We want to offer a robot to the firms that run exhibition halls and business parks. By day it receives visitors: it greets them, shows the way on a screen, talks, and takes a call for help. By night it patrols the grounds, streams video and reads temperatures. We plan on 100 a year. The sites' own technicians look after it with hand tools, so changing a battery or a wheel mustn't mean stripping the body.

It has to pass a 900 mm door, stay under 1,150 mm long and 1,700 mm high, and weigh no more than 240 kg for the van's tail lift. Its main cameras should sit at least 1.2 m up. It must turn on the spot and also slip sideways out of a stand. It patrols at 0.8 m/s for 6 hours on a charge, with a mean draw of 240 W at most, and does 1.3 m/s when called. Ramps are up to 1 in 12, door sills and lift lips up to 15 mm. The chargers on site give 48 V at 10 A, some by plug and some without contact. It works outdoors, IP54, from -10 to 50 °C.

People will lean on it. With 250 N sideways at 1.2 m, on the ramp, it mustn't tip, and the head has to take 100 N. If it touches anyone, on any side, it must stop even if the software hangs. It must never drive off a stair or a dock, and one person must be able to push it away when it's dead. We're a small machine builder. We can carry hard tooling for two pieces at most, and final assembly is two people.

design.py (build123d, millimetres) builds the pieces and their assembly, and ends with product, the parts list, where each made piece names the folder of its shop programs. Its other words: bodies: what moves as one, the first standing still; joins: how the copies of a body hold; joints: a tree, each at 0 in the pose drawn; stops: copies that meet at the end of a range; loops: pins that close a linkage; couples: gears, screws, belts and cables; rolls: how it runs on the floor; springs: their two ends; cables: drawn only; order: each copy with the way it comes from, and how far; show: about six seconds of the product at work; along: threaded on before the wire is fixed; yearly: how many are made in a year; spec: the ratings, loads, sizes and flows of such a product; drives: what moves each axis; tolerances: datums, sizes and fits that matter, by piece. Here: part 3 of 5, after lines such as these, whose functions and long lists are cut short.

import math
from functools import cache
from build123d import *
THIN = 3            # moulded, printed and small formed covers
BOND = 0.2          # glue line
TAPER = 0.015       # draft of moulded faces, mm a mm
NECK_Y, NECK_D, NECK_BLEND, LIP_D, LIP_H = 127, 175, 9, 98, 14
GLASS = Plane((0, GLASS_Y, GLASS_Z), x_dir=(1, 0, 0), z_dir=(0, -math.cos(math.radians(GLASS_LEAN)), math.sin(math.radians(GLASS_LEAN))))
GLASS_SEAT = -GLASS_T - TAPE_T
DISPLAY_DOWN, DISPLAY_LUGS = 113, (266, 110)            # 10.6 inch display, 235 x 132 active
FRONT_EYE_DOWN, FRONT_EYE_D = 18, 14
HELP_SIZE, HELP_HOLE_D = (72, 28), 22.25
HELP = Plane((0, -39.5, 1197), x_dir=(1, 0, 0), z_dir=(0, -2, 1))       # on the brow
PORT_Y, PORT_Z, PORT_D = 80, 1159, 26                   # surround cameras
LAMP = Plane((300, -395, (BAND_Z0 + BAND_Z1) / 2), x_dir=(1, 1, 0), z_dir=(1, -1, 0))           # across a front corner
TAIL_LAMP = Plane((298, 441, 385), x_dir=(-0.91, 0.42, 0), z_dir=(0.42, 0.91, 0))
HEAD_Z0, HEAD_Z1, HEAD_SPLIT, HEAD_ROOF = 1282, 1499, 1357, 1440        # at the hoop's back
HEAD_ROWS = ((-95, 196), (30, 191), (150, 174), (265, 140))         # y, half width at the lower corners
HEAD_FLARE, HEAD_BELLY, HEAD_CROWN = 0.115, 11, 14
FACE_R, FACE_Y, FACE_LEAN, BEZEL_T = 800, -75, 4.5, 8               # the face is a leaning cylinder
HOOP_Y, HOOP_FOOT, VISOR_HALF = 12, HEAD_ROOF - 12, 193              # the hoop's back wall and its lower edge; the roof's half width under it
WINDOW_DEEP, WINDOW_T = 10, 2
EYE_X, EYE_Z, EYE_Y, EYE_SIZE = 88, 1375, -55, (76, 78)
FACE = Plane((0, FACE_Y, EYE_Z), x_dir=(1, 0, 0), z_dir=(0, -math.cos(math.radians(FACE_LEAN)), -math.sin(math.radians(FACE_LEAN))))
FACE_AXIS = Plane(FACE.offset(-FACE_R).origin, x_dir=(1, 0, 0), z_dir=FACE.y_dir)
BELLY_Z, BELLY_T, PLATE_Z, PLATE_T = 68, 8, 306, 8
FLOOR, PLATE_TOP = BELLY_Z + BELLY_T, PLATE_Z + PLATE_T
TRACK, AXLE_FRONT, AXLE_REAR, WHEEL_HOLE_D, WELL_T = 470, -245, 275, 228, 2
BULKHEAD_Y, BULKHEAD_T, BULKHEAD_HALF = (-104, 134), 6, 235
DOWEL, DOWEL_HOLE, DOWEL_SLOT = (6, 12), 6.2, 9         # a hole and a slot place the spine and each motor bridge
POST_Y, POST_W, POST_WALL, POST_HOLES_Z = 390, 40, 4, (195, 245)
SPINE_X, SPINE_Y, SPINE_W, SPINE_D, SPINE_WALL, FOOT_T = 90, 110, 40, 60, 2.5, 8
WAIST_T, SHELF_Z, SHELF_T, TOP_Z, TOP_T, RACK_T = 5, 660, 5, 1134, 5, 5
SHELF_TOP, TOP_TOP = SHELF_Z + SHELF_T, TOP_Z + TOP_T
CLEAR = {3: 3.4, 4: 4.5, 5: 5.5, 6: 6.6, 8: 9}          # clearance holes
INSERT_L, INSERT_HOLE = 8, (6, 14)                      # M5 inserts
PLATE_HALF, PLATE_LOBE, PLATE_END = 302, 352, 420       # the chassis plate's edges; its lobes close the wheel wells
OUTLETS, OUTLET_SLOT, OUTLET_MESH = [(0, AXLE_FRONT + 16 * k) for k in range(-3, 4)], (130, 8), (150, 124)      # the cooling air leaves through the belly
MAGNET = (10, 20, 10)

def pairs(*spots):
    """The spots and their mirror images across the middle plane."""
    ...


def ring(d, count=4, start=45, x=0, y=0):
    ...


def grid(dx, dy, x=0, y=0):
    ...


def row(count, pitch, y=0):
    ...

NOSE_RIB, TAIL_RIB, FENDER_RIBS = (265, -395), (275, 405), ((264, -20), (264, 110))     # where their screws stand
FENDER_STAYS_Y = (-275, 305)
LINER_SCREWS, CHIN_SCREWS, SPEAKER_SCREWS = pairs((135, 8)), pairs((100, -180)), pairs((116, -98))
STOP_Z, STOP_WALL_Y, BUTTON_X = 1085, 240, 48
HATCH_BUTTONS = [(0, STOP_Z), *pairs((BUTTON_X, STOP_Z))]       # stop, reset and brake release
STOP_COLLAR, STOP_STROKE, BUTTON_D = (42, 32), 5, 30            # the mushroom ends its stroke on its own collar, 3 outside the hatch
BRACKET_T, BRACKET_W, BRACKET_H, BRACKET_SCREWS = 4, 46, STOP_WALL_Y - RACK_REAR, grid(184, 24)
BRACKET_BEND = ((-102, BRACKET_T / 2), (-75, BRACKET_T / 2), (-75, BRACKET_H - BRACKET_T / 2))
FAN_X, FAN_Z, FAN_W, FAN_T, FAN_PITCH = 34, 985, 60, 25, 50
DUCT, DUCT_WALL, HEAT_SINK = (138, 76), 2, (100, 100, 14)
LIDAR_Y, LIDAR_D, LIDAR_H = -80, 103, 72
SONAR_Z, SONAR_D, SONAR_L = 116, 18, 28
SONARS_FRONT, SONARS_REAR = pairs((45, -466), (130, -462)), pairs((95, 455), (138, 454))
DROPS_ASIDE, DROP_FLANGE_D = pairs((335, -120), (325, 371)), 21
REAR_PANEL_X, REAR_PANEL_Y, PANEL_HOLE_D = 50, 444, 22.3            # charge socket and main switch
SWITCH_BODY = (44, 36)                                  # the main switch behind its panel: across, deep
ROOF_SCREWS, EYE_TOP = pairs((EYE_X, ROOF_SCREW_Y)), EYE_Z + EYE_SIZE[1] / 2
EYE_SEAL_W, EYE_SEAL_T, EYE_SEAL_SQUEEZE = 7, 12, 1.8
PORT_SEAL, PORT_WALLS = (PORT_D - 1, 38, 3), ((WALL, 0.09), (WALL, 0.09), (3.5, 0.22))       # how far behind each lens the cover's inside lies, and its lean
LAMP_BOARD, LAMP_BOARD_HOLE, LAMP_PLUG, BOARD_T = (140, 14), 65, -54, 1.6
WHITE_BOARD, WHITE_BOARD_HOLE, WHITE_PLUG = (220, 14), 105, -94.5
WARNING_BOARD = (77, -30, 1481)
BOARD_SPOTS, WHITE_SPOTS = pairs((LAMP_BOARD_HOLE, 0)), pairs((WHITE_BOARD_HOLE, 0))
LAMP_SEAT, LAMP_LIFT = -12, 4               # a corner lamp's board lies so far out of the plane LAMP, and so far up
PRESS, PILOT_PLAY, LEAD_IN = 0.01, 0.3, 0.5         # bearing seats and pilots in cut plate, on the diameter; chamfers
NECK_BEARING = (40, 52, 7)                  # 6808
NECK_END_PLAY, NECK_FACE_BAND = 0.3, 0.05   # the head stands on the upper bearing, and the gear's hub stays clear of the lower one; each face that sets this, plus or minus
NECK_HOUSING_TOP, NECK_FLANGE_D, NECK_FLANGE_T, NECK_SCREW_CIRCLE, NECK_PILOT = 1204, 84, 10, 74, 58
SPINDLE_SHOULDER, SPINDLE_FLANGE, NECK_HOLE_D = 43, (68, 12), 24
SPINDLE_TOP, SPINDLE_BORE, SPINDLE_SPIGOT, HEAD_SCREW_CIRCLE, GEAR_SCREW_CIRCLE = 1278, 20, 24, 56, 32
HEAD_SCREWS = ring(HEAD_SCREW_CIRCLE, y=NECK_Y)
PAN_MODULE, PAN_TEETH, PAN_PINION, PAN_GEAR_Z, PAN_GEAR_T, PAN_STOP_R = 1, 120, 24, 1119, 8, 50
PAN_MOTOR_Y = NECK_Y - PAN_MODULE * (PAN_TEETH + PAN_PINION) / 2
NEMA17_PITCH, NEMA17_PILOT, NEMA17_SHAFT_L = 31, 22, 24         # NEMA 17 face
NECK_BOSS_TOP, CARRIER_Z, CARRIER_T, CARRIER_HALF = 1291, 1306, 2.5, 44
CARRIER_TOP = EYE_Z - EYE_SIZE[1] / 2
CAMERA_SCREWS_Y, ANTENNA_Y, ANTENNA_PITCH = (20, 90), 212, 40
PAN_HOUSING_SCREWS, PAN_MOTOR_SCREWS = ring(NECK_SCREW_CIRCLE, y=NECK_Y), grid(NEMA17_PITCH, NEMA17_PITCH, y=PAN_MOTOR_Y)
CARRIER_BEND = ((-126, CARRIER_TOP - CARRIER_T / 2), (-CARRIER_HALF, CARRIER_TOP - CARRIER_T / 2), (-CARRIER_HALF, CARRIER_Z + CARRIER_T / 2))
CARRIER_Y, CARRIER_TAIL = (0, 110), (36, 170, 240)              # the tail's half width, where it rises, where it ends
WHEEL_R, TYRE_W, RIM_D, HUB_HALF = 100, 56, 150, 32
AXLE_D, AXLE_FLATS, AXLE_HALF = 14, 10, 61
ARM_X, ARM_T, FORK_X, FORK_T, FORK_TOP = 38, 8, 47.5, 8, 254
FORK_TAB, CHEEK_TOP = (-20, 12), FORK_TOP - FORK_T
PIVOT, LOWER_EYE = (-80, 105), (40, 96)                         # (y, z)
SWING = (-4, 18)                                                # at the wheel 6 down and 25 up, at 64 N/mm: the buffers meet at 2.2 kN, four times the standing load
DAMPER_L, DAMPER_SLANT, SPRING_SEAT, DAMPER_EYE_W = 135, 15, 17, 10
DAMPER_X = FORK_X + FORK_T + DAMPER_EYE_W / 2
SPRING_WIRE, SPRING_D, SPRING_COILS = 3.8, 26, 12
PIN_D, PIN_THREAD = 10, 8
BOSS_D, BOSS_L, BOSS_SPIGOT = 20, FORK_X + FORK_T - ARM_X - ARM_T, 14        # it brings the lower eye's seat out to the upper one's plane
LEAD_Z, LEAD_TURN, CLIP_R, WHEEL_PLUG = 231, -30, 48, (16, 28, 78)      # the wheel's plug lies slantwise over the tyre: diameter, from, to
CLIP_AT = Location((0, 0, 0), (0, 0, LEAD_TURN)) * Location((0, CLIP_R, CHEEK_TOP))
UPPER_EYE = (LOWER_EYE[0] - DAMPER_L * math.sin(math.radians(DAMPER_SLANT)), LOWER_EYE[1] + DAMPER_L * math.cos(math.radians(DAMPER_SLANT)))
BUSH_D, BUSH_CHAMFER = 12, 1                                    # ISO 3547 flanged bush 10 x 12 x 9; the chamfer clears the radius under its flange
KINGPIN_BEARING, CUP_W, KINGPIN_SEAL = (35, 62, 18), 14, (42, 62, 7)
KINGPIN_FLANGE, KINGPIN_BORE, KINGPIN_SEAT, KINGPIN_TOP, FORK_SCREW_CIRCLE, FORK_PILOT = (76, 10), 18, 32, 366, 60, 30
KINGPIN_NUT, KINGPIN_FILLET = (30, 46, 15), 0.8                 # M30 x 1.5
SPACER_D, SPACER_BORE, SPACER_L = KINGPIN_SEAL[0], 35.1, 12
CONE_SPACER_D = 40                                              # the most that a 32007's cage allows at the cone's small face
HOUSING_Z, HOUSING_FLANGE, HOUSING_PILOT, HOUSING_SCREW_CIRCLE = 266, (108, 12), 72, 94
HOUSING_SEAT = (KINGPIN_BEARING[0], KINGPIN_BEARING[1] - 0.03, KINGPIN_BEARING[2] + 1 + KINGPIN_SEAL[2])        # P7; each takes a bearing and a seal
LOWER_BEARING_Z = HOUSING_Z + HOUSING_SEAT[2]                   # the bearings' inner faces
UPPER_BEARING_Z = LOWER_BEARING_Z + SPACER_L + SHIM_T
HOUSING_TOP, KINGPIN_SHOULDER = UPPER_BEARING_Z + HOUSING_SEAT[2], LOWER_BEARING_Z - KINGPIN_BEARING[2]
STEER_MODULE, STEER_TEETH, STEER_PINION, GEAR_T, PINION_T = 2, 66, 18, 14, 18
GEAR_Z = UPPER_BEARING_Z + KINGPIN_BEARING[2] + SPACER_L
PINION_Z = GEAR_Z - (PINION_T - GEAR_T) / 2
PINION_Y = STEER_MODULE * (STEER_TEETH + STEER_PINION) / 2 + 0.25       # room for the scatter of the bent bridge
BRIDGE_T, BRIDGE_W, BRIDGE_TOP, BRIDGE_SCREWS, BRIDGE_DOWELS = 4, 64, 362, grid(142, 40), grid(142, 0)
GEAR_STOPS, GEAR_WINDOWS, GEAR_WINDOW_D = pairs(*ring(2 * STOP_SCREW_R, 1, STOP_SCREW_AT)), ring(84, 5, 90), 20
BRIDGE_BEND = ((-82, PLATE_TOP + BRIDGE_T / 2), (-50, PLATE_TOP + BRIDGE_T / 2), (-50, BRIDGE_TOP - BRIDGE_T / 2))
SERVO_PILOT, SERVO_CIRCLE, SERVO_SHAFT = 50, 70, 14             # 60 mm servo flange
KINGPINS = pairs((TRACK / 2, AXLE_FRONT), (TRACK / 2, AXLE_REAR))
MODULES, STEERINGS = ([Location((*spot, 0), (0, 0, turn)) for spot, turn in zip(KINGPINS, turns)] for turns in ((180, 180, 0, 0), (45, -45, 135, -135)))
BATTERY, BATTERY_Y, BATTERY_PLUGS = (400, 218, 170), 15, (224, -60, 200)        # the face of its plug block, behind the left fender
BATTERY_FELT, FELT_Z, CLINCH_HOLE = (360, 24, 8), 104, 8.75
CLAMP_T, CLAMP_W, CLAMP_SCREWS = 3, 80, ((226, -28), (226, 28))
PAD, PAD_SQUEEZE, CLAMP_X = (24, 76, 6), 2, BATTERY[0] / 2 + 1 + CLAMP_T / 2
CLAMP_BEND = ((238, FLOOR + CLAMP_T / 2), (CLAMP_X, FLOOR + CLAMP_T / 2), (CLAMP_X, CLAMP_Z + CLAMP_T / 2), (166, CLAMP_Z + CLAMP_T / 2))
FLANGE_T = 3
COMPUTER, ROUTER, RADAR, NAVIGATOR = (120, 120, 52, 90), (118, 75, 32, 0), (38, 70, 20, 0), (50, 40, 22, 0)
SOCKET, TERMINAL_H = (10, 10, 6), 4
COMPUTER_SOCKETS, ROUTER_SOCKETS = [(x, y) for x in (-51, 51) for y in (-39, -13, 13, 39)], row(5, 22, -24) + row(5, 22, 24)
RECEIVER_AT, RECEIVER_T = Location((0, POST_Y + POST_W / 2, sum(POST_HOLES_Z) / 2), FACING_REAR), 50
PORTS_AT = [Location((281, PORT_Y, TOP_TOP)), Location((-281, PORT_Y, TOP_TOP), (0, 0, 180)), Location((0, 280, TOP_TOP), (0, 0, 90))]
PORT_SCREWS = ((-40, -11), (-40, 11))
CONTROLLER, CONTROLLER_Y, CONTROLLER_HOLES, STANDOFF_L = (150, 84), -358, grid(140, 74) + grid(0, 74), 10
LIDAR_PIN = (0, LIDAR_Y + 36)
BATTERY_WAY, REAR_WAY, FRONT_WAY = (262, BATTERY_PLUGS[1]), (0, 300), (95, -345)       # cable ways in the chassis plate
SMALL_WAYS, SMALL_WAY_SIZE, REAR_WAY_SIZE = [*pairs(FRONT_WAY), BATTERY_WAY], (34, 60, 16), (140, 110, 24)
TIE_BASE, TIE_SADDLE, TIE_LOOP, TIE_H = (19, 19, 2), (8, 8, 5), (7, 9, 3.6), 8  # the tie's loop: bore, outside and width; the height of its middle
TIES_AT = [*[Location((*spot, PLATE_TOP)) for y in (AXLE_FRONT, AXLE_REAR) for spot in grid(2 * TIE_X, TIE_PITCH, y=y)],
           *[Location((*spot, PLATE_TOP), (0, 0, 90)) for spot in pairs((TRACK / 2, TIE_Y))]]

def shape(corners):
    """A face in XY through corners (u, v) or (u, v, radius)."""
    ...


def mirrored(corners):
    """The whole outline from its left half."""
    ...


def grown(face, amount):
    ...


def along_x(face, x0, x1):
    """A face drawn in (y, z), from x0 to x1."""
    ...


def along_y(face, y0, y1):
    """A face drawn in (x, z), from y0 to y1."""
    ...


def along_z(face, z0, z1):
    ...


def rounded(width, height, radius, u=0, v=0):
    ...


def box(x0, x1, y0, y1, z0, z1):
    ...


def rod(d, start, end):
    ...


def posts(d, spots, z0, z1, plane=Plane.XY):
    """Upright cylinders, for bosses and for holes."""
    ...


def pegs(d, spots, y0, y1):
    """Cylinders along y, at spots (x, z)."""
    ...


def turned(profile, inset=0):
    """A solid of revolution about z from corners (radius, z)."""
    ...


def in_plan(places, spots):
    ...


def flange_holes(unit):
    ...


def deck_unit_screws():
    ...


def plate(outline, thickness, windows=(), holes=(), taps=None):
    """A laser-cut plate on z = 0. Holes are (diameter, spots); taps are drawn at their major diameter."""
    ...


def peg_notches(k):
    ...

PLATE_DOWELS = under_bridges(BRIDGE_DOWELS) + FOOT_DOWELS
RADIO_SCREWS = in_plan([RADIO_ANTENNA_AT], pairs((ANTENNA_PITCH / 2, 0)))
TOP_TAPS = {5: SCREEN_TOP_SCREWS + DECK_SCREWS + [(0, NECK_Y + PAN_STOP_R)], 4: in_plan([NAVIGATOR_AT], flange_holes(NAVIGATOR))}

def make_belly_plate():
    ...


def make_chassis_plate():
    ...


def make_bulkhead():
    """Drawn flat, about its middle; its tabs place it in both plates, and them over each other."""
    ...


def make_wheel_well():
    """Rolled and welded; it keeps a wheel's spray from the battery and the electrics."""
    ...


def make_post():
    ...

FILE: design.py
def make_top_plate():
    edge = ((260, 10, 16), (260, 110, 60), (215, 195, 60), (70, 260, 60))
    holes = [(NECK_PILOT, [(0, NECK_Y)]), (NEMA17_PILOT + 0.2, [(0, PAN_MOTOR_Y)]), (CLEAR[3], PAN_MOTOR_SCREWS),
             (CLEAR[4], PAN_HOUSING_SCREWS + RADIO_SCREWS + in_plan(PORTS_AT, PORT_SCREWS)), (12, pairs((SPINE_X, SPINE_Y)))]
    return plate(shape(mirrored(edge)), TOP_T, [rounded(60, 100, 20, x, 105) for x in (-160, 160)] + peg_notches(1), holes, TOP_TAPS)


def bent(line, thickness, radius):
    """The section of a sheet that follows a middle line with square bends of an inner radius."""
    points = [Vector(*p) for p in line]
    ways = [(b - a).normalized() for a, b in zip(points, points[1:])]
    normals = [Vector(-way.Y, way.X) * thickness / 2 for way in ways]
    sides = []
    for side in (1, -1):
        corners = [tuple(points[0] + normals[0] * side)[:2]]
        for k in range(1, len(points) - 1):
            inside = ways[k - 1].cross(ways[k]).Z * side > 0
            corners.append((*tuple(points[k] + (normals[k - 1] + normals[k]) * side)[:2], radius if inside else radius + thickness))
        sides.append([*corners, tuple(points[-1] + normals[-1] * side)[:2]])
    return shape(sides[0] + sides[1][::-1])


def make_battery_clamp():
    with BuildPart() as clamp:
        extrude(Plane.XZ * bent(CLAMP_BEND, CLAMP_T, CLAMP_T), CLAMP_W / 2, both=True)
        add(posts(CLINCH_HOLE, CLAMP_SCREWS, FLOOR, FLOOR + CLAMP_T), mode=Mode.SUBTRACT)
    return clamp.part


def make_button_bracket():
    """It stands on the rear rack, which is z = 0, and carries the stop, reset and brake release buttons: the hatch comes off over them, and no lead hangs on it."""
    with BuildPart() as bracket:
        extrude(Plane.XZ * bent(mirrored(BRACKET_BEND), BRACKET_T, BRACKET_T), BRACKET_W / 2, both=True)
        add(posts(CLEAR[4], BRACKET_SCREWS, 0, BRACKET_T) + posts(PANEL_HOLE_D, row(3, BUTTON_X), 0, BRACKET_H), mode=Mode.SUBTRACT)
    return bracket.part


def make_battery_pad():
    return plate(rounded(*PAD[:2], 3), PAD[2])


def make_battery_felt():
    """On a bulkhead; it fills the 7 that the bay leaves for welds and scatter, and lets the battery slide."""
    return plate(rounded(*BATTERY_FELT[:2], 10), BATTERY_FELT[2])


# ---------------------------------------------------------------- wheel module
CHEEK_TAPS, CROWN_TAPS = {PIN_THREAD: [UPPER_EYE]}, {5: in_plan([CLIP_AT], [(0, 0)])}


def make_fork_crown():
    slots = [rounded(FORK_T + 0.5, FORK_TAB[1] - FORK_TAB[0] + 0.6, 0.3, *spot) for spot in pairs((FORK_X + FORK_T / 2, sum(FORK_TAB) / 2))]
    return plate(rounded(128, 106, 8, v=-3), FORK_T, slots, [(FORK_PILOT, [(0, 0)]), (CLEAR[6], ring(FORK_SCREW_CIRCLE))], CROWN_TAPS)


def cheek_blank():
    """Drawn flat in (y, z); its tab locates it in the crown for welding."""
    front, back = FORK_TAB
    edge = ((-50, CHEEK_TOP), (-50, 226, 30), (-100, 91, 14), (-68, 91, 14), (-12, 211, 8), (42, 225.5, 6), (42, CHEEK_TOP),
            (back, CHEEK_TOP), (back, FORK_TOP - 0.5), (front, FORK_TOP - 0.5), (front, CHEEK_TOP))
    return plate(shape(edge), FORK_T, holes=[(BUSH_D, [PIVOT])], taps=CHEEK_TAPS)


def make_fork_cheek():
    with BuildPart() as cheek:
        add(cheek_blank())
        with Locations(PIVOT):
            add(chamfered_bore(BUSH_D, FORK_T, size=BUSH_CHAMFER), mode=Mode.SUBTRACT)
    return cheek.part


ARM_TAPS = {PIN_THREAD: [PIVOT]}


def axle_section(play):
    with BuildSketch() as section:
        Circle((AXLE_D + play) / 2)
        Rectangle(2 * AXLE_D, AXLE_FLATS + play, mode=Mode.INTERSECT)
    return section.face()


def make_swing_arm():
    """Drawn flat in (y, z); the axle's flats take the motor's torque. Its slot opens downward: with the nuts loose and the plug drawn, the wheel drops out."""
    slot, mouth = (AXLE_FLATS + 0.2) / 2, 80
    edge = ((-94, 91, 13), (-24, mouth, 60), (-slot, mouth, 2), (-slot, WHEEL_R), (slot, WHEEL_R), (slot, mouth, 2), (56, mouth, 16), (56, 116, 16), (0, 133, 60), (-94, 119, 13))
    return plate(shape(edge), ARM_T, [axle_section(0.2).moved(Location((0, WHEEL_R), 90))], [(BOSS_SPIGOT + PILOT_PLAY, [LOWER_EYE])], ARM_TAPS)


def make_damper_boss():
    """Its spigot stands in the swing arm, whose outer face is z = 0, and it is welded all round there."""
    with BuildPart() as boss:
        Cylinder(BOSS_D / 2, BOSS_L, align=STAND)
        Cylinder(BOSS_SPIGOT / 2, ARM_T - 1, align=HANG)
        chamfer(boss.edges().sort_by(Axis.Z)[0], LEAD_IN)
        Hole(PIN_THREAD / 2)        # M8
    return boss.part


def make_kingpin():
    (flange_d, flange_t), journal, screw = KINGPIN_FLANGE, (KINGPIN_BEARING[0] + PRESS) / 2, KINGPIN_NUT[0] / 2
    bore, seat, pilot, gear_top = KINGPIN_BORE / 2, KINGPIN_SEAT / 2 - 0.01, (FORK_PILOT - PILOT_PLAY) / 2, GEAR_Z + GEAR_T
    with BuildPart() as kingpin:
        with BuildSketch(Plane.XZ):
            add(shape([(bore, FORK_TOP - 5), (pilot - 0.5, FORK_TOP - 5), (pilot, FORK_TOP - 4.5), (pilot, FORK_TOP), (flange_d / 2, FORK_TOP),
                       (flange_d / 2, FORK_TOP + flange_t), (SPACER_D / 2, FORK_TOP + flange_t), (SPACER_D / 2, KINGPIN_SHOULDER - LEAD_IN), (SPACER_D / 2 - LEAD_IN, KINGPIN_SHOULDER),
                       (journal, KINGPIN_SHOULDER, KINGPIN_FILLET), (journal, GEAR_Z - 2), (journal - 0.6, GEAR_Z - 1), (seat, GEAR_Z - 1), (seat, gear_top - 1), (seat - 0.5, gear_top - 0.5),
                       (screw - 1, gear_top - 0.5), (screw - 1, gear_top + 2), (screw, gear_top + 2), (screw, KINGPIN_TOP - 1), (screw - 1, KINGPIN_TOP), (bore, KINGPIN_TOP)]))
        revolve(axis=Axis.Z)
        with Locations((0, 0, FORK_TOP + flange_t)), PolarLocations(FORK_SCREW_CIRCLE / 2, 4):
            Hole(3, flange_t)       # M6
        extrude(key_seat(), 6, mode=Mode.SUBTRACT)
    return kingpin.part


def key_seat():
    """DIN 6885 A 6 x 6 x 12, 3.5 deep."""
    with BuildSketch(Plane.YZ.offset(KINGPIN_SEAT / 2 - 3.5)) as seat:
        with Locations((0, GEAR_Z + 6.5)):
            SlotOverall(12, 6, rotation=90)
    return seat.sketch


def bearing_housing(bearing, z0, z1, flange, pilot, end_play=0):
    """A sleeve with a seat at each end, the lower one deeper by the end play. flange: diameter, from, to; pilot: diameter, from, to."""
    (_, outside, width), body = bearing, pilot[0] / 2 + 2
    seat = (outside - PRESS) / 2
    with BuildPart() as housing:
        add(turned([(seat + 0.5, z0), (body, z0), (body, z1), (seat + 0.5, z1), (seat, z1 - 0.5), (seat, z1 - width), (seat - 2.5, z1 - width),
                    (seat - 2.5, z0 + width + end_play), (seat, z0 + width + end_play), (seat, z0 + 0.5)]))
        add(turned([(seat + 2, flange[1]), (flange[0] / 2, flange[1]), (flange[0] / 2, flange[2]), (seat + 2, flange[2])]))
        add(turned([((pilot[0] - PILOT_PLAY) / 2, pilot[1]), (body + 1, pilot[1]), (body + 1, pilot[2]), ((pilot[0] - PILOT_PLAY) / 2, pilot[2])]), mode=Mode.SUBTRACT)
    return housing.part


def make_kingpin_housing():
    with BuildPart() as housing:
        add(bearing_housing(HOUSING_SEAT, HOUSING_Z, HOUSING_TOP, (HOUSING_FLANGE[0], PLATE_Z - HOUSING_FLANGE[1], PLATE_Z), (HOUSING_PILOT, PLATE_Z, HOUSING_TOP)))
        with Locations((0, 0, PLATE_Z)), PolarLocations(HOUSING_SCREW_CIRCLE / 2, 4, 45):
            Hole(3, HOUSING_FLANGE[1])      # M6
    return housing.part


def chamfered_bore(d, length, z=0, size=LEAD_IN):
    r = d / 2
    return turned([(0, z), (r + size, z), (r, z + size), (r, z + length - size), (r + size, z + length), (0, z + length)])


def make_bearing_spacer():
    with BuildPart() as spacer:
        Cylinder(SPACER_D / 2, SPACER_L, align=(Align.CENTER, Align.CENTER, Align.MIN))
        add(chamfered_bore(SPACER_BORE, SPACER_L), mode=Mode.SUBTRACT)
    return spacer.part


def make_cone_spacer():
    """It stands between the small faces of a kingpin's two cones, inside their cages."""
    with BuildPart() as spacer:
        Cylinder(CONE_SPACER_D / 2, SPACER_L, align=(Align.CENTER, Align.CENTER, Align.MIN))
        add(chamfered_bore(SPACER_BORE, SPACER_L), mode=Mode.SUBTRACT)
    return spacer.part

def toothed(module, teeth):
    """Involute teeth of 20 degrees with 0.08 module of backlash; one tooth points along +x."""
    pitch = module * teeth / 2
    base, tip, root = pitch * math.cos(math.radians(20)), pitch + module, pitch - 1.25 * module
    involute = lambda r: math.sqrt(r * r / base / base - 1) - math.acos(base / r)
    half = lambda r: (math.pi / 2 - 0.08) / teeth + involute(pitch) - involute(max(r, base))
    spot = lambda r, a: (r * math.cos(a), r * math.sin(a))
    radii, edges = (max(root, base), pitch, tip), []
    for k in range(teeth):
        a, following = 2 * math.pi * k / teeth, 2 * math.pi * (k + 1) / teeth
        edges += [Edge.make_three_point_arc(*[spot(r, a - half(r)) for r in radii]),
                  Edge.make_three_point_arc(spot(tip, a - half(tip)), spot(tip, a), spot(tip, a + half(tip))),
                  Edge.make_three_point_arc(*[spot(r, a + half(r)) for r in radii[::-1]]),
                  Edge.make_three_point_arc(spot(root, a + half(root)), spot(root, (a + following) / 2), spot(root, following - half(root)))]
        if base > root:
            edges += [Edge.make_line(spot(root, a + way * half(root)), spot(base, a + way * half(base))) for way in (-1, 1)]
    return Face(Wire(edges))


GEAR_KEYWAY, PINION_KEYWAY = (6, KINGPIN_SEAT / 2 + 2.8), (5, SERVO_SHAFT / 2 + 2.3)        # DIN 6885: width, and depth from the axis


def keyed_gear(teeth, thickness, bore, keyway):
    with BuildPart() as gear:
        with BuildSketch():
            add(toothed(STEER_MODULE, teeth))
            Rectangle(keyway[1], keyway[0], align=(Align.MIN, Align.CENTER), mode=Mode.SUBTRACT)
        extrude(amount=thickness)
        add(chamfered_bore(bore, thickness), mode=Mode.SUBTRACT)
    return gear.part


def make_steering_gear():
    with BuildPart() as gear:
        add(keyed_gear(STEER_TEETH, GEAR_T, KINGPIN_SEAT, GEAR_KEYWAY))
        add(posts(GEAR_WINDOW_D, GEAR_WINDOWS, 0, GEAR_T) + posts(8, GEAR_STOPS, 0, GEAR_T), mode=Mode.SUBTRACT)        # M8
    return gear.part


def make_steering_pinion():
    return keyed_gear(STEER_PINION, PINION_T, SERVO_SHAFT, PINION_KEYWAY)


def make_motor_bridge():
    """Drawn about the pinion's axis; its edge is the steering's hard stop."""
    with BuildPart() as bridge:
        extrude(Plane.XZ * bent(mirrored(BRIDGE_BEND), BRIDGE_T, BRIDGE_T), BRIDGE_W / 2, both=True)
        feet = PLATE_TOP, PLATE_TOP + BRIDGE_T
        add(posts(CLEAR[6], BRIDGE_SCREWS, *feet) + posts(DOWEL_HOLE, BRIDGE_DOWELS[:1], *feet), mode=Mode.SUBTRACT)
        add(along_z(rounded(DOWEL_SLOT, DOWEL_HOLE, 3, *BRIDGE_DOWELS[1]), *feet), mode=Mode.SUBTRACT)
        with Locations((0, 0, BRIDGE_TOP)):
            Hole(SERVO_PILOT / 2 + 0.1, BRIDGE_T)
            with PolarLocations(SERVO_CIRCLE / 2, 4, 45):
                Hole(CLEAR[5] / 2, BRIDGE_T)
    return bridge.part


# ---------------------------------------------------------------- neck and camera carrier; housing and spindle about the neck's axis
def make_neck_housing():
    with BuildPart() as housing:
        add(bearing_housing(NECK_BEARING, TOP_Z, NECK_HOUSING_TOP, (NECK_FLANGE_D, TOP_TOP, TOP_TOP + NECK_FLANGE_T), (NECK_PILOT, TOP_Z, TOP_TOP), NECK_END_PLAY))
        with Locations((0, 0, TOP_TOP + NECK_FLANGE_T)), PolarLocations(NECK_SCREW_CIRCLE / 2, 4, 45):
            Hole(2, NECK_FLANGE_T)      # M4
    return housing.part


SPINDLE_TAP_DEPTH = 14


def make_neck_spindle():
    journal, bore, spigot = (NECK_BEARING[0] + PRESS) / 2, SPINDLE_BORE / 2, SPINDLE_SPIGOT / 2 - 0.03
    neck, flange, high = SPINDLE_SHOULDER / 2, SPINDLE_FLANGE[0] / 2, SPINDLE_FLANGE[1]
    with BuildPart() as spindle:
        with BuildSketch(Plane.XZ):
            Polygon((bore, TOP_Z - 3), (spigot - 0.5, TOP_Z - 3), (spigot, TOP_Z - 2.5), (spigot, TOP_Z), (journal - 0.5, TOP_Z), (journal, TOP_Z + 0.5),
                    (journal, NECK_HOUSING_TOP), (neck, NECK_HOUSING_TOP), (neck, SPINDLE_TOP - high), (flange, SPINDLE_TOP - high), (flange, SPINDLE_TOP), (bore, SPINDLE_TOP), align=None)
        revolve(axis=Axis.Z)
        with Locations((0, 0, SPINDLE_TOP)), PolarLocations(HEAD_SCREW_CIRCLE / 2, 4, 45):
            Hole(2.5, high)     # M5
        add(posts(4, ring(GEAR_SCREW_CIRCLE), TOP_Z, TOP_Z + SPINDLE_TAP_DEPTH) + posts(3.3, ring(GEAR_SCREW_CIRCLE), TOP_Z, TOP_Z + SPINDLE_TAP_DEPTH + 3), mode=Mode.SUBTRACT)     # M4
    return spindle.part


def make_pan_gear():
    with BuildPart() as gear:
        extrude(toothed(PAN_MODULE, PAN_TEETH), PAN_GEAR_T)
        Cylinder(SPINDLE_SHOULDER / 2, TOP_Z - PAN_GEAR_Z, align=(Align.CENTER, Align.CENTER, Align.MIN))
        add(chamfered_bore(SPINDLE_SPIGOT, TOP_Z - PAN_GEAR_Z), mode=Mode.SUBTRACT)
        with PolarLocations(GEAR_SCREW_CIRCLE / 2, 4, 45):
            Hole(CLEAR[4] / 2)
        with Locations((0, -PAN_STOP_R)):
            Hole(2.5)       # M5, for the stop screw
    return gear.part


PAN_PINION_T, PAN_PINION_HUB = PAN_GEAR_T + 2, (16, 7)


def make_pan_pinion():
    with BuildPart() as pinion:
        extrude(toothed(PAN_MODULE, PAN_PINION), PAN_PINION_T)
        Cylinder(PAN_PINION_HUB[0] / 2, PAN_PINION_HUB[1], align=(Align.CENTER, Align.CENTER, Align.MAX))
        Hole(2.5)
        add(rod(3, (0, 0, -PAN_PINION_HUB[1] / 2), (10, 0, -PAN_PINION_HUB[1] / 2)), mode=Mode.SUBTRACT)        # M3, on the shaft's flat
    return pinion.part


def carrier_tail():
    _, rise, end = CARRIER_TAIL
    return (CARRIER_Y[1], CARRIER_BEND[2][1]), (rise, CARRIER_BEND[2][1]), (rise, CARRIER_BEND[0][1]), (end, CARRIER_BEND[0][1])


CAMERA_SCREWS, ANTENNA_SCREWS = pairs(*[(EYE_X, y) for y in CAMERA_SCREWS_Y]), pairs((ANTENNA_PITCH / 2, ANTENNA_Y))


def make_camera_carrier():
    with BuildPart() as carrier:
        add(along_y(bent(mirrored(CARRIER_BEND), CARRIER_T, CARRIER_T), *CARRIER_Y))
        add(along_x(bent(carrier_tail(), CARRIER_T, CARRIER_T), -CARRIER_TAIL[0], CARRIER_TAIL[0]))
        add(posts(NECK_HOLE_D, [(0, NECK_Y)], CARRIER_Z, CARRIER_TOP) + posts(CLEAR[5], HEAD_SCREWS, CARRIER_Z, CARRIER_TOP), mode=Mode.SUBTRACT)
        add(posts(CLEAR[4], CAMERA_SCREWS + ANTENNA_SCREWS, CARRIER_Z, CARRIER_TOP), mode=Mode.SUBTRACT)
    return carrier.part


# ---------------------------------------------------------------- boards
def make_controller_board():
    return plate(rounded(*CONTROLLER, 3), BOARD_T, holes=[(3.2, CONTROLLER_HOLES)])


def make_lamp_board():
    return plate(rounded(*LAMP_BOARD, 2), BOARD_T, holes=[(3.2, BOARD_SPOTS)])


def make_white_lamp_board():
    return plate(rounded(*WHITE_BOARD, 2), BOARD_T, holes=[(3.2, WHITE_SPOTS)])


# ---------------------------------------------------------------- standard parts
STAND, HANG = (Align.CENTER, Align.CENTER, Align.MIN), (Align.CENTER, Align.CENTER, Align.MAX)
SPACER_FLATS = {3: 5.5, 4: 7, 5: 8}
CAP_HEADS = {3: (5.5, 2.5), 4: (7, 3), 5: (8.5, 4), 6: (10, 5), 8: (13, 6)}         # ISO 4762: head, key


def socket_head(profile, top, key):
    with BuildPart() as screw:
        add(turned(profile))
        with BuildSketch(Plane.XY.offset(top)):
            RegularPolygon(key / 2, 6, major_radius=False)
        extrude(amount=-top * 0.55, mode=Mode.SUBTRACT)
    return screw.part


@cache
def make_cap_screw(d, length):
    head, key = CAP_HEADS[d]
    return socket_head([(0, -length), (0.4 * d, -length), (d / 2, 0.1 * d - length), (d / 2, 0), (head / 2, 0), (head / 2, 0.9 * d), (head / 2 - 0.1 * d, d), (0, d)], d, key)


def make_button_screw(length):
    """ISO 7380 M4."""
    return socket_head([(0, -length), (2, -length), (2, 0), (3.8, 0), (3.8, 0.4), (3.3, 1.2), (1.7, 2.2), (0, 2.2)], 2.2, 2.5)


def make_shoulder_screw(d, length, thread, thread_length):
    """ISO 7379; the origin is the face that the shoulder seats on."""
    r, head, high = d / 2 - 0.02, 0.8 * d, 0.7 * d
    with BuildPart() as screw:
        add(turned([(0, -thread_length), (thread / 2, -thread_length), (thread / 2, 0), (r, 0), (r, length), (head, length), (head, length + high), (0, length + high)]))
        with BuildSketch(Plane.XY.offset(length + high)):
            RegularPolygon(d / 4, 6, major_radius=False)
        extrude(amount=-high / 2, mode=Mode.SUBTRACT)
    return screw.part


def make_tapping_screw():
    """2.9 x 9.5."""
    with BuildPart() as screw:
        add(turned([(0, -9.5), (0.3, -9.5), (1.45, -7.2), (1.45, 0), (2.75, 0), (2.75, 1.4), (1.8, 2.4), (0, 2.4)]))
        with Locations((0, 0, 2.4)):
            Box(2.8, 0.6, 2.4, mode=Mode.SUBTRACT)
            Box(0.6, 2.8, 2.4, mode=Mode.SUBTRACT)
    return screw.part


def make_set_screw():
    """ISO 4026 M3 x 6."""
    with BuildPart() as screw:
        Cylinder(1.5, 6, align=HANG)
        with BuildSketch():
            RegularPolygon(0.75, 6, major_radius=False)
        extrude(amount=-2, mode=Mode.SUBTRACT)
    return screw.part


def make_nut(d, flats, height):
    with BuildPart() as nut:
        with BuildSketch():
            RegularPolygon(flats / 2, 6, major_radius=False)
            Circle(d / 2, mode=Mode.SUBTRACT)
        extrude(amount=height)
    return nut.part


def make_ring(bore, outside, height, align=STAND):
    with BuildPart() as part:
        Cylinder(outside / 2, height, align=align)
        Hole(bore / 2)
    return part.part


def make_race(bore, outside, width):
    """One ring of a ball bearing."""
    with BuildPart() as race:
        add(make_ring(bore, outside, width))
        chamfer(race.edges().filter_by(GeomType.CIRCLE), 0.3)
    return race.part


def make_bearing_cup():
    """The outer ring of a tapered roller bearing, on its back face."""
    r = KINGPIN_BEARING[1] / 2
    return turned([(r - 4.8, 0), (r, 0, 1), (r, CUP_W), (r - 1, CUP_W)])


def make_bearing_cone():
    """The inner ring, with its rollers."""
    bore, r, width = KINGPIN_BEARING[0] / 2, KINGPIN_BEARING[1] / 2, KINGPIN_BEARING[2]
    return turned([(bore, 0, 0.3), (r - 9, 0), (r - 4.6, 1.5), (r - 1.4, CUP_W - 0.5), (r - 7, width - 2), (r - 7, width), (bore, width, 1)])


def make_shaft_seal():
    """DIN 3760 AS, on its back; its lip is drawn as it lies free."""
    bore, r, width = KINGPIN_SEAL[0] / 2, KINGPIN_SEAL[1] / 2, KINGPIN_SEAL[2]
    return turned([(bore + 0.5, 0), (r, 0), (r, width - 0.5), (r - 0.5, width), (r - 2, width), (r - 2, 2), (bore + 3, 2), (bore + 3, width - 1), (bore + 1, width - 1), (bore - 0.4, width - 2.5)])


def make_clinch_nut():
    """M6."""
    return turned([(3, -0.9), (4.35, -0.9), (4.35, 0), (5.5, 0), (5.5, 4), (3, 4)])


def make_insert():
    """M5."""
    return make_ring(5, 6, INSERT_L, HANG)


def make_dowel(d, length):
    return turned([(0, 0), (0.4 * d, 0), (d / 2, 0.1 * d), (d / 2, length - 0.1 * d), (0.4 * d, length), (0, length)])


def make_key():
    with BuildPart() as key:
        extrude(key_seat(), 6)
    return key.part


def make_pivot_bush():
    """The flange lies under z = 0."""
    return turned([(5.01, -1), (9, -1), (9, 0), (BUSH_D / 2, 0), (BUSH_D / 2, FORK_T), (5.01, FORK_T)])


def make_cable_bush():
    """Slit, it goes over the wheel's lead once the plug is through, and keeps it off the kingpin's edges; the flange lies under z = 0."""
    r = KINGPIN_BORE / 2
    with BuildPart() as bush:
        add(turned([(5, 0), (6.5, -1.5), (r + 2, -1.5), (r + 2, 0), (r, 0), (r, 9), (r - 0.5, 10), (5, 10)]))
        add(box(0, r + 3, -0.25, 0.25, -2, 11), mode=Mode.SUBTRACT)
    return bush.part


def make_cable_clip(bore):
    """It hangs from z = 0; the wheel's plug or lead snaps into it from the side."""
    drop, r = LEAD_Z - CHEEK_TOP, bore / 2
    with BuildPart() as clip:
        add([box(-5, 5, -5, 5, drop, 0), *pegs(2 * r + 4, [(0, drop)], -5, 5)])
        Cylinder(2.5, 7, align=STAND)       # M5
        add([box(-2 * r, 0, -5, 5, drop - r + 1.5, drop + r - 1.5), *pegs(2 * r, [(0, drop)], -5, 5)], mode=Mode.SUBTRACT)
    return clip.part


def make_tie_mount():
    """It is stuck on z = 0, with its tie drawn round leads that run along y."""
    bore, outside, width = TIE_LOOP
    with BuildPart() as mount:
        Box(*TIE_BASE, align=STAND)
        Box(*TIE_SADDLE, align=STAND)
        with BuildSketch(Plane.XZ), Locations((0, TIE_H)):
            Circle(outside / 2)
        extrude(amount=width / 2, both=True)
        add(pegs(bore, [(0, TIE_H)], -TIE_SADDLE[1], TIE_SADDLE[1]), mode=Mode.SUBTRACT)
    return mount.part


def make_wheel_plug():
    """Both halves, mated; z runs from the kingpin's axis."""
    d, start, end = WHEEL_PLUG
    return turned([(0, start), (5, start), (d / 2, start + 6), (d / 2, end - 6), (5, end), (0, end)])


def make_edge_trim(size):
    """It lines a cable way in the chassis plate, whose top is z = 0."""
    way = rounded(*size)
    with BuildPart() as trim:
        extrude(grown(way, 4), 1.5)
        extrude(way, -PLATE_T)
        add(along_z(grown(way, -1.5), -PLATE_T, 1.5), mode=Mode.SUBTRACT)
    return trim.part


def make_magnet():
    with BuildPart() as magnet:
        Box(*MAGNET, align=(Align.MIN, Align.CENTER, Align.MIN))
        chamfer(magnet.edges(), 0.3)
    return magnet.part


def make_standoff(d, length):
    with BuildPart() as standoff:
        with BuildSketch():
            RegularPolygon(SPACER_FLATS[d] / 2, 6, major_radius=False)
        extrude(amount=length)
        Cylinder(d / 2, 2 * d, align=HANG)
        add(rod(d, (0, 0, length - 2.4 * d), (0, 0, length)), mode=Mode.SUBTRACT)
    return standoff.part


# ---------------------------------------------------------------- bought units of the drives
def make_hub_stator():
    """Axle along z, with its flats, its stator and its brake."""
    with BuildPart() as stator:
        extrude(axle_section(0), AXLE_HALF, both=True)
        Cylinder(10, 2 * ARM_X)
        Cylinder(64, 40)
        with Locations((0, 0, AXLE_HALF)):
            Hole(3.75, 20)      # the lead leaves here
    return stator.part


def make_hub_rotor():
    with BuildPart() as rotor:
        half = [(10.05, 22), (65, 22), (65, 0), (RIM_D / 2, 0), (RIM_D / 2, TYRE_W / 2), (66, TYRE_W / 2), (60, HUB_HALF - 2), (26, HUB_HALF - 2), (22, HUB_HALF), (10.05, HUB_HALF)]
        add(turned(half))
        add(posts(5, ring(141, 8), TYRE_W / 2, TYRE_W / 2 + 2))
        mirror(about=Plane.XY)
    return rotor.part


def make_tyre():
    with BuildPart() as tyre:
        add(turned([(RIM_D / 2, -TYRE_W / 2), (WHEEL_R, -TYRE_W / 2, 16), (WHEEL_R, TYRE_W / 2, 16), (RIM_D / 2, TYRE_W / 2)]))
        for z in (-9, 7):
            add(turned([(WHEEL_R - 3, z), (WHEEL_R + 1, z), (WHEEL_R + 1, z + 2), (WHEEL_R - 3, z + 2)]), mode=Mode.SUBTRACT)
    return tyre.part


def damper_length(swing):
    a = math.radians(swing)
    dy, dz = LOWER_EYE[0] - PIVOT[0], LOWER_EYE[1] - PIVOT[1]
    return math.dist(UPPER_EYE, (PIVOT[0] + dy * math.cos(a) - dz * math.sin(a), PIVOT[1] + dy * math.sin(a) + dz * math.cos(a)))


STROKE_IN, STROKE_OUT = DAMPER_L - damper_length(SWING[1]), damper_length(SWING[0]) - DAMPER_L
DAMPER_TUBE = 76


def damper_end(profile, eye_z):
    with BuildPart() as end:
        add(turned(profile))
        with Locations((0, 0, eye_z)):
            Cylinder(PIN_D / 2 + 4, DAMPER_EYE_W - 0.2, rotation=(0, 90, 0))
            Cylinder(PIN_D / 2 + 0.01, DAMPER_EYE_W, rotation=(0, 90, 0), mode=Mode.SUBTRACT)
    return end.part


def make_damper_body():
    """It hangs from its eye at the origin."""
    return damper_end([(0, -6), (4.5, -6), (4.5, -13), (13, -13), (13, -SPRING_SEAT), (8.5, -SPRING_SEAT), (8.5, -DAMPER_TUBE),
                       (3.03, -DAMPER_TUBE), (3.03, 6 - DAMPER_TUBE), (6.5, 6 - DAMPER_TUBE), (6.5, -SPRING_SEAT), (0, -SPRING_SEAT)], 0)


def make_damper_rod():
    """Its piston ends the way out, its buffer the way in."""
    piston, buffer, seat = 6 - DAMPER_TUBE + STROKE_OUT, -DAMPER_TUBE - STROKE_IN, SPRING_SEAT - DAMPER_L
    return damper_end([(0, 6 - DAMPER_L), (4.5, 6 - DAMPER_L), (4.5, seat - 4), (13, seat - 4), (13, seat), (8.5, seat), (8.5, buffer), (3, buffer),
                       (3, piston), (6.46, piston), (6.46, piston + 8), (0, piston + 8)], -DAMPER_L)


def make_damper_spring():
    """Free length 111, 16 N/mm: it presses with 160 N as it stands, 34 N at the end of the way out and 750 N on the buffer."""
    length = DAMPER_L - 2 * SPRING_SEAT
    with BuildPart() as spring:
        with BuildLine():
            coil = Helix(length / SPRING_COILS, length, (SPRING_D - SPRING_WIRE) / 2)
        with BuildSketch(Plane(coil @ 0, z_dir=coil % 0)):
            Circle(SPRING_WIRE / 2)
        sweep(is_frenet=True)
        Box(30, 30, length, align=STAND, mode=Mode.INTERSECT)       # ground ends
    return spring.part


def make_steering_servo():
    """Its flange is z = 0."""
    with BuildPart() as servo:
        extrude(rounded(60, 60, 5), 14)
        Cylinder(29.5, 52, align=STAND)
        add(along_z(rounded(57, 57, 8), 52, 98))
        add(along_z(rounded(54, 54, 10), 98, 116))
        Cylinder(SERVO_PILOT / 2, 3, align=HANG)
        add(box(-12, 12, 27, 36, 100, 114))         # supply and CAN socket
        add(posts(17.1, [(0, 0)], -3, 20) + posts(5, ring(SERVO_CIRCLE), 0, 10), mode=Mode.SUBTRACT)
    return servo.part


def make_servo_shaft():
    shoulder, end = PINION_Z + PINION_T - BRIDGE_TOP, PINION_Z - BRIDGE_TOP
    with BuildPart() as shaft:
        add(turned([(0, 19.9), (8.5, 19.9), (8.5, shoulder), (SERVO_SHAFT / 2 - 0.01, shoulder), (SERVO_SHAFT / 2 - 0.01, end), (2.5, end), (2.5, end + 12), (0, end + 12)]))
        add(box(5, PINION_KEYWAY[1] - 0.3, -2.49, 2.49, end + 2, shoulder - 2))         # its key
    return shaft.part


def make_pan_motor():
    with BuildPart() as motor:
        with BuildSketch():
            Rectangle(42, 42)
        extrude(amount=60)
        chamfer(motor.edges().filter_by(Axis.Z), 3)
        add(along_z(rounded(42, 42, 5), 60, 82))        # encoder and driver
        Cylinder(NEMA17_PILOT / 2, 2, align=HANG)
        add(posts(5.1, [(0, 0)], -2, 20) + posts(3, grid(NEMA17_PITCH, NEMA17_PITCH), 0, 6.5), mode=Mode.SUBTRACT)
    return motor.part


def make_pan_shaft():
    end = -NEMA17_SHAFT_L
    with BuildPart() as shaft:
        add(rod(4.98, (0, 0, end), (0, 0, 19.9)))
        add(box(2, 3, -3, 3, end, end + 20), mode=Mode.SUBTRACT)
    return shaft.part


# ---------------------------------------------------------------- bought electrics and sensors
def terminal_row(unit, count):
    return [(unit[0] * ((k + 0.5) / count - 0.5), 0) for k in range(count)]


def make_cased_unit(unit, fins=0, terminals=0, sockets=()):
    """A case on two end flanges, with cooling fins, a row of screw terminals or keyed sockets on top."""
    length, width, height, _ = unit
    with BuildPart() as case:
        extrude(rounded(length + 24, width, 3), FLANGE_T)
        extrude(rounded(length, width, 2), height)
        if fins:
            with Locations((0, 0, height)), GridLocations(0, (width - 12) / fins, 1, fins):
                Box(length - 36, (width - 12) / fins - 2, 14, mode=Mode.SUBTRACT)
        if terminals:
            add(posts(10, terminal_row(unit, terminals), height, height + TERMINAL_H))
        for x, y in sockets:
            with Locations((x, y, height)):
                Box(*SOCKET, align=STAND)
            with Locations((x, y + SOCKET[1] / 2, height)):
                Box(3, 2, SOCKET[2], align=STAND)
        with Locations(*flange_holes(unit)):
            Hole(CLEAR[4] / 2)
    return case.part


def make_computer():
    """Its heat sink stands through the front rack, in the fans' stream."""
    with BuildPart() as computer:
        add(make_cased_unit(COMPUTER, sockets=COMPUTER_SOCKETS))
        with GridLocations(0, (HEAT_SINK[1] - 2) / 12, 1, 13):
            Box(HEAT_SINK[0], 2, HEAT_SINK[2], align=HANG)
    return computer.part


def make_battery():
    x, y, z = BATTERY_PLUGS
    with BuildPart() as battery:
        Box(*BATTERY, align=STAND)
        fillet(battery.edges(), 8)
        add(along_x(rounded(50, 50, 6, y - BATTERY_Y, z - FLOOR), BATTERY[0] / 2, x))        # plugs for power and CAN
    return battery.part


def make_charge_receiver():
    with BuildPart() as receiver:
        extrude(rounded(100, 200, 20), RECEIVER_T)
        with Locations(*[(z - sum(POST_HOLES_Z) / 2, 0, RECEIVER_T) for z in POST_HOLES_Z]):
            CounterBoreHole(CLEAR[4] / 2, 5, RECEIVER_T - FLANGE_T)
    return receiver.part


def make_drop_sensor():
    """Its flange lies on z = 0."""
    return turned([(0, 1.5), (DROP_FLANGE_D / 2, 1.5, 0.5), (DROP_FLANGE_D / 2, 0), (SONAR_D / 2, 0), (SONAR_D / 2, 4 - SONAR_L), (4, 4 - SONAR_L), (4, -SONAR_L), (0, -SONAR_L)])


def make_sonar():
    """Its face is z = 0."""
    return turned([(0, -0.6), (6.5, -0.6), (7, 0), (SONAR_D / 2, 0), (SONAR_D / 2, 4 - SONAR_L), (4, 4 - SONAR_L), (4, -SONAR_L), (0, -SONAR_L)])


def make_front_camera():
    return turned([(0, 0), (FRONT_EYE_D / 2, 0), (FRONT_EYE_D / 2, -24), (0, -24)])


def make_lidar():
    with BuildPart() as lidar:
        r = LIDAR_D / 2
        add(turned([(0, 0), (r, 0), (r, 14), (r - 1, 14), (r - 1, LIDAR_H - 12), (r, LIDAR_H - 12), (r, LIDAR_H, 3), (0, LIDAR_H)]))
        add(posts(6, [(0, 0)], 0, 9) + posts(4.05, [(0, LIDAR_PIN[1] - LIDAR_Y)], 0, 6), mode=Mode.SUBTRACT)
    return lidar.part


def make_port_camera():
    """It looks along +x; its glass lies at x = 0."""
    z = PORT_Z - TOP_TOP
    with BuildPart() as camera:
        add(along_z(rounded(32, 36, 3, -40), 0, 2 * z))
        add(rod(PORT_D, (-24, 0, z), (0, 0, z)))
        add([rod(16, (-1.5, 0, z), (0, 0, z)), *posts(4, PORT_SCREWS, 0, 8)], mode=Mode.SUBTRACT)
    return camera.part


CAMERA_TOP_HOLE = [(0, EYE_SIZE[1] / 2 - depth, EYE_Y - ROOF_SCREWS[0][1]) for depth in (0, 10)]


def make_head_camera(lens_d, lamps=()):
    """It looks along +z from its front at z = 0; y is up."""
    with BuildPart() as camera:
        extrude(rounded(*EYE_SIZE, 16), EYE_Y - CARRIER_Y[1])
        extrude(grown(rounded(*EYE_SIZE, 16), -3), -1, mode=Mode.SUBTRACT)      # leaves a rim round its front
        add(posts(lens_d + 6, [(0, 0)], -1.5, 0) + posts(lens_d, [(0, 0)], -5, 0) + posts(17, lamps, -3, 0), mode=Mode.SUBTRACT)
        add([rod(4, (0, -EYE_SIZE[1] / 2, EYE_Y - y), (0, 10 - EYE_SIZE[1] / 2, EYE_Y - y)) for y in CAMERA_SCREWS_Y], mode=Mode.SUBTRACT)
        add(rod(4, *CAMERA_TOP_HOLE), mode=Mode.SUBTRACT)
    return camera.part


def make_lens(d, height):
    return turned([(0, 0), (d / 2, 0), (d / 2, height - 1.5), (d / 4, height), (0, height)])


def make_antenna():
    with BuildPart() as antenna:
        add(turned([(0, 0), (27, 0), (27, 10), (35, 22), (35, 26), (24, 36, 20), (0, 38)]))
        add(posts(4, pairs((ANTENNA_PITCH / 2, 0)), 0, 10), mode=Mode.SUBTRACT)
    return antenna.part


def make_display():
    """Its picture lies at z = 2.5."""
    with BuildPart() as display:
        extrude(rounded(252, 150, 3), -16)
        add(along_z(rounded(235, 132, 1), 0, 2.5))
        for x, y in grid(*DISPLAY_LUGS):
            add(along_z(rounded(18, 12, 2, x - math.copysign(3, x), y), -10, -8))
        add(posts(3.2, grid(*DISPLAY_LUGS), -10, -8), mode=Mode.SUBTRACT)
    return display.part


def make_speaker_unit():
    spots = pairs((SPEAKER_SCREWS[0][0], 0))
    with BuildPart() as unit:
        extrude(rounded(250, 16, 6), FLANGE_T)
        extrude(rounded(216, 64, 12), 30)
        add(posts(CLEAR[4], spots, 0, FLANGE_T) + posts(44, pairs((72, 0)), 0, 4) + posts(3, ring(50, 6), 0, 2), mode=Mode.SUBTRACT)
    return unit.part


def make_fan():
    with BuildPart() as fan:
        extrude(rounded(FAN_W, FAN_W, 4), FAN_T)
        add(posts(FAN_W - 4, [(0, 0)], 0, FAN_T) + posts(CLEAR[4], grid(FAN_PITCH, FAN_PITCH), 0, FAN_T), mode=Mode.SUBTRACT)
        Cylinder(12, FAN_T, align=STAND)
        with PolarLocations(20, 7):
            Box(18, 1.6, FAN_T, align=STAND)
    return fan.part


def panel_part(head, length):
    """A 22 mm panel part: its head stands on z = 0, and its barrel has an M22 x 1 thread."""
    with BuildPart() as part:
        add(head)
        Cylinder(11, 14, align=HANG)
        Cylinder(10, length, align=HANG)
    return part.part


def make_stop_button():
    """Its collar fills the hatch's hole, which the mushroom passes."""
    r, top = STOP_COLLAR[0] / 2, STOP_COLLAR[1]
    cap = top + STOP_STROKE
    return panel_part(turned([(0, 0), (r, 0), (r, top), (9, top), (9, cap), (20, cap), (20, cap + 9, 5), (0, cap + 13)]), 46)


def make_push_button():
    return panel_part(turned([(0, 0), (BUTTON_D / 2, 0), (BUTTON_D / 2, 25, 1), (11, 25), (11, 27, 1), (0, 27)]), 34)


def make_help_button():
    cap = along_z(rounded(*HELP_SIZE, HELP_SIZE[1] / 2 - 0.5), 0, 9)
    return panel_part(cap.fillet(2.5, cap.faces().sort_by(Axis.Z)[-1].edges()), 28)


def make_main_switch():
    """It is put through its panel from behind; the panel's face is z = 0."""
    across, deep = SWITCH_BODY
    with BuildPart() as switch:
        add(along_z(rounded(across, across, 6), -THIN - deep, -THIN))
        add(rod(22, (0, 0, -THIN), (0, 0, 7)))      # M22 x 1
        add(along_z(rounded(7, 19, 3), 7, 18))      # its key
    return switch.part


def make_charge_socket():
    return panel_part(turned([(0, 0), (15, 0), (15, 3), (12, 3), (12, 14, 2), (0, 14)]), 24)


# ---------------------------------------------------------------- places
def facing(point, way, x_dir=None):
    """A place whose z points along way; a screw's head lies on that side."""
    return Plane(point, x_dir=x_dir, z_dir=way).location


def from_above(spots, z):
    return [Location((x, y, z)) for x, y in spots]


def from_below(spots, z):
    return [Location((x, y, z), (180, 0, 0)) for x, y in spots]


def from_end(spots, y, way):
    return [facing((x, y, z), (0, way, 0)) for x, z in spots]


def from_sides(x, spot):
    """One on each side of a wheel module, pointing outward."""
    return [facing((side * x, *spot), (side, 0, 0), (0, 1, 0)) for side in (1, -1)]


def either_flank(x, thickness):
    """Two like plates that are drawn in (y, z), with their inner faces at x."""
    return [facing((at, 0, 0), (1, 0, 0), (0, 1, 0)) for at in (x, -x - thickness)]


def within(outer, inner):
    return [a * b for a in outer for b in inner]


def mirror_plane(plane):
    flip = lambda v: (-v.X, v.Y, v.Z)
    return Plane(flip(plane.origin), x_dir=-Vector(flip(plane.x_dir)), z_dir=flip(plane.z_dir))


def behind_window(x):
    """On the back of the face window, with a camera's axis through the middle of its grip; its z points into the head."""
    grip = 2 * EYE_SEAL_T / 3
    radius = FACE_R - WINDOW_DEEP - WINDOW_T - BOND - grip
    outward = FACE.z_dir * math.sqrt(1 - (x / radius) ** 2) + FACE.x_dir * (x / radius)
    spot = FACE_AXIS.origin + outward * radius
    return facing(spot + FACE.y_dir * (EYE_Z - spot.Z) / FACE.y_dir.Z + outward * grip, -outward, FACE.y_dir.cross(outward))


def belly_z(x, y):
    """The height of the head's underside."""
    return HEAD_Z0 + TAPER * (y - HOOP_Y) + HEAD_BELLY * (x / HEAD_ROWS[0][1]) ** 2


def upright(y):
    """Stands a plate that is drawn flat across the robot, with its face at y."""
    return Location((0, y, 0), (90, 0, 0))


HERE, NECK = Location(), Location((0, NECK_Y, 0))
WHEELS = within(MODULES, [facing((0, 0, WHEEL_R), (1, 0, 0), (0, 0, 1))])
DAMPERS = within(MODULES, [Location((side * DAMPER_X, *UPPER_EYE), (DAMPER_SLANT, 0, 0)) for side in (1, -1)])
KINGPIN_BEARINGS = within(STEERINGS, from_below([(0, 0)], LOWER_BEARING_Z) + from_above([(0, 0)], UPPER_BEARING_Z))
NECK_BEARINGS = [NECK * Location((0, 0, z)) for z in (TOP_Z + NECK_END_PLAY, NECK_HOUSING_TOP - NECK_BEARING[2])]
PINIONS = within(STEERINGS, [Location((0, PINION_Y, 0))])
PINION_TURN = Location((0, 0, 0), (0, 0, -90))          # a tooth points at the gear, into a gap
PAN_PINION_TURN = 180 / PAN_PINION
PAN_PINION_AT = Location((0, PAN_MOTOR_Y, PAN_GEAR_Z + PAN_GEAR_T + 1), (0, 0, PAN_PINION_TURN)) * Location((0, 0, 0), (180, 0, 0))       # hub up
FENDER_RIBS_AT = [Location((0, y, 0), (0, 0, turn)) for _, y in FENDER_RIBS for turn in (0, 180)]
MAGNETS_AT = [Location((0, y, 0), (0, 0, turn)) * Location((x, 0, PLATE_Z + (PLATE_T - MAGNET[2]) / 2))
              for x, y in [*[(PLATE_HALF, y) for _, y in FENDER_RIBS], *[(PLATE_LOBE, y) for y in FENDER_STAYS_Y]] for turn in (0, 180)]
SONARS_AT = [facing((x, y, SONAR_Z), (0, y, 0), (-y, 0, 0)) for x, y in SONARS_FRONT + SONARS_REAR]
DROPS_ASIDE_AT = from_below(DROPS_ASIDE, BELLY_Z)
PORT_SEALS_AT = [port * facing((-behind - PORT_SEAL[2] / 2, 0, PORT_Z - TOP_TOP), (-1, 0, lean)) * Location((0, 0, -PORT_SEAL[2] / 2))
                 for port, (behind, lean) in zip(PORTS_AT, PORT_WALLS)]
CLAMPS = [Location((0, BATTERY_Y, 0), (0, 0, turn)) for turn in (0, 180)]
FRONT_BOARDS = [plane.location * Location((0, LAMP_LIFT, LAMP_SEAT - BOARD_T), (0, 0, turn)) for plane, turn in ((LAMP, 0), (mirror_plane(LAMP), 180))]
TAIL_BOARDS = [plane.offset(-BOARD_T).location for plane in (TAIL_LAMP, mirror_plane(TAIL_LAMP))]
WARNING_BOARDS = [facing((side * WARNING_BOARD[0], WARNING_BOARD[1] + BOARD_T, WARNING_BOARD[2]), (0, -1, 0), (-side, 0, 0)) for side in (-1, 1)]
LAMP_BOARD_SCREWS = within(FRONT_BOARDS, from_below(WHITE_SPOTS, 0)) + within(TAIL_BOARDS, from_below(BOARD_SPOTS, 0)) + within(WARNING_BOARDS, from_above(BOARD_SPOTS, BOARD_T))
CONTROLLER_AT = Location((0, CONTROLLER_Y, PLATE_TOP + STANDOFF_L))

DISPLAY_AT, FRONT_EYE_AT = (GLASS.location * Location(spot) for spot in ((0, -DISPLAY_DOWN, GLASS_SEAT - THIN), (0, -FRONT_EYE_DOWN, GLASS_SEAT)))
EYES = [facing((x, EYE_Y, EYE_Z), (0, -1, 0), (1, 0, 0)) for x in (-EYE_X, EYE_X)]
EYE_LAMPS, INFRARED_LENS_D, HD_LENS_D = grid(48, 46), 26, 46
# The six 22 mm panel parts, each with the height of its nut
PANEL_NUT_T = 4
PANEL_PARTS = [(HELP.location, -THIN - PANEL_NUT_T), *[(facing((x, STOP_WALL_Y, z), (0, 1, 0), (1, 0, 0)), -BRACKET_T - PANEL_NUT_T) for x, z in HATCH_BUTTONS],
               *[(facing((x, REAR_PANEL_Y, SONAR_Z), (0, 1, 0), (1, 0, 0)), nut) for x, nut in ((REAR_PANEL_X, -THIN - PANEL_NUT_T), (-REAR_PANEL_X, 0))]]
UNIT_SCREWS = [*from_above(deck_unit_screws(), PLATE_TOP + FLANGE_T),
               *from_end([(0, z) for z in POST_HOLES_Z], -POST_Y - POST_W / 2 - FLANGE_T, -1), *from_end([(0, z) for z in POST_HOLES_Z], POST_Y + POST_W / 2 + FLANGE_T, 1)]

if __name__ == "__main__":
    m3x6, m3x10, m4x8, m4x10, m4x16, m4x25, m4x30 = (make_cap_screw(*size) for size in ((3, 6), (3, 10), (4, 8), (4, 10), (4, 16), (4, 25), (4, 30)))
    m5x6, m5x10, m5x12, m5x16, m5x20, m5x40, m5x45 = (make_cap_screw(5, length) for length in (6, 10, 12, 16, 20, 40, 45))
    m6x12, m6x16, m6x20, m8x16 = (make_cap_screw(*size) for size in ((6, 12), (6, 16), (6, 20), (8, 16)))
    tapping, insert, lamp_board, sonar, fan = make_tapping_screw(), make_insert(), make_lamp_board(), make_sonar(), make_fan()
    shoulder = make_shoulder_screw(PIN_D, DAMPER_EYE_W, PIN_THREAD, 13)

    def many(piece, places):
        return [place * piece for place in places]

    assembly = Compound(children=[
        # Chassis
        Location((0, 0, BELLY_Z)) * make_belly_plate(),  # Belly plate-1
        *many(make_bulkhead(), [Location((0, y + BULKHEAD_T / 2, (FLOOR + PLATE_Z) / 2), (90, 0, 0)) for y in BULKHEAD_Y]),  # Bulkhead
        *many(make_post(), [Location((0, -POST_Y, BELLY_Z)), Location((0, POST_Y, BELLY_Z), (0, 0, 180))]),  # Post
        *many(make_wheel_well(), from_above(KINGPINS, BELLY_Z)),  # Wheel well
        Location((0, 0, PLATE_Z)) * make_chassis_plate(),  # Chassis plate-1
        *many(make_dowel(*DOWEL), from_above(PLATE_DOWELS, PLATE_Z)),  # Chassis dowel
        Location((0, AXLE_FRONT, FLOOR)) * plate(rounded(*OUTLET_MESH, 5), 1),  # Outlet mesh-1
        Location((*REAR_WAY, PLATE_TOP)) * make_edge_trim(REAR_WAY_SIZE),  # Rear way trim-1
        *many(make_edge_trim(SMALL_WAY_SIZE), from_above(SMALL_WAYS, PLATE_TOP)),  # Small way trim
        *many(make_tie_mount(), TIES_AT),  # Tie mount
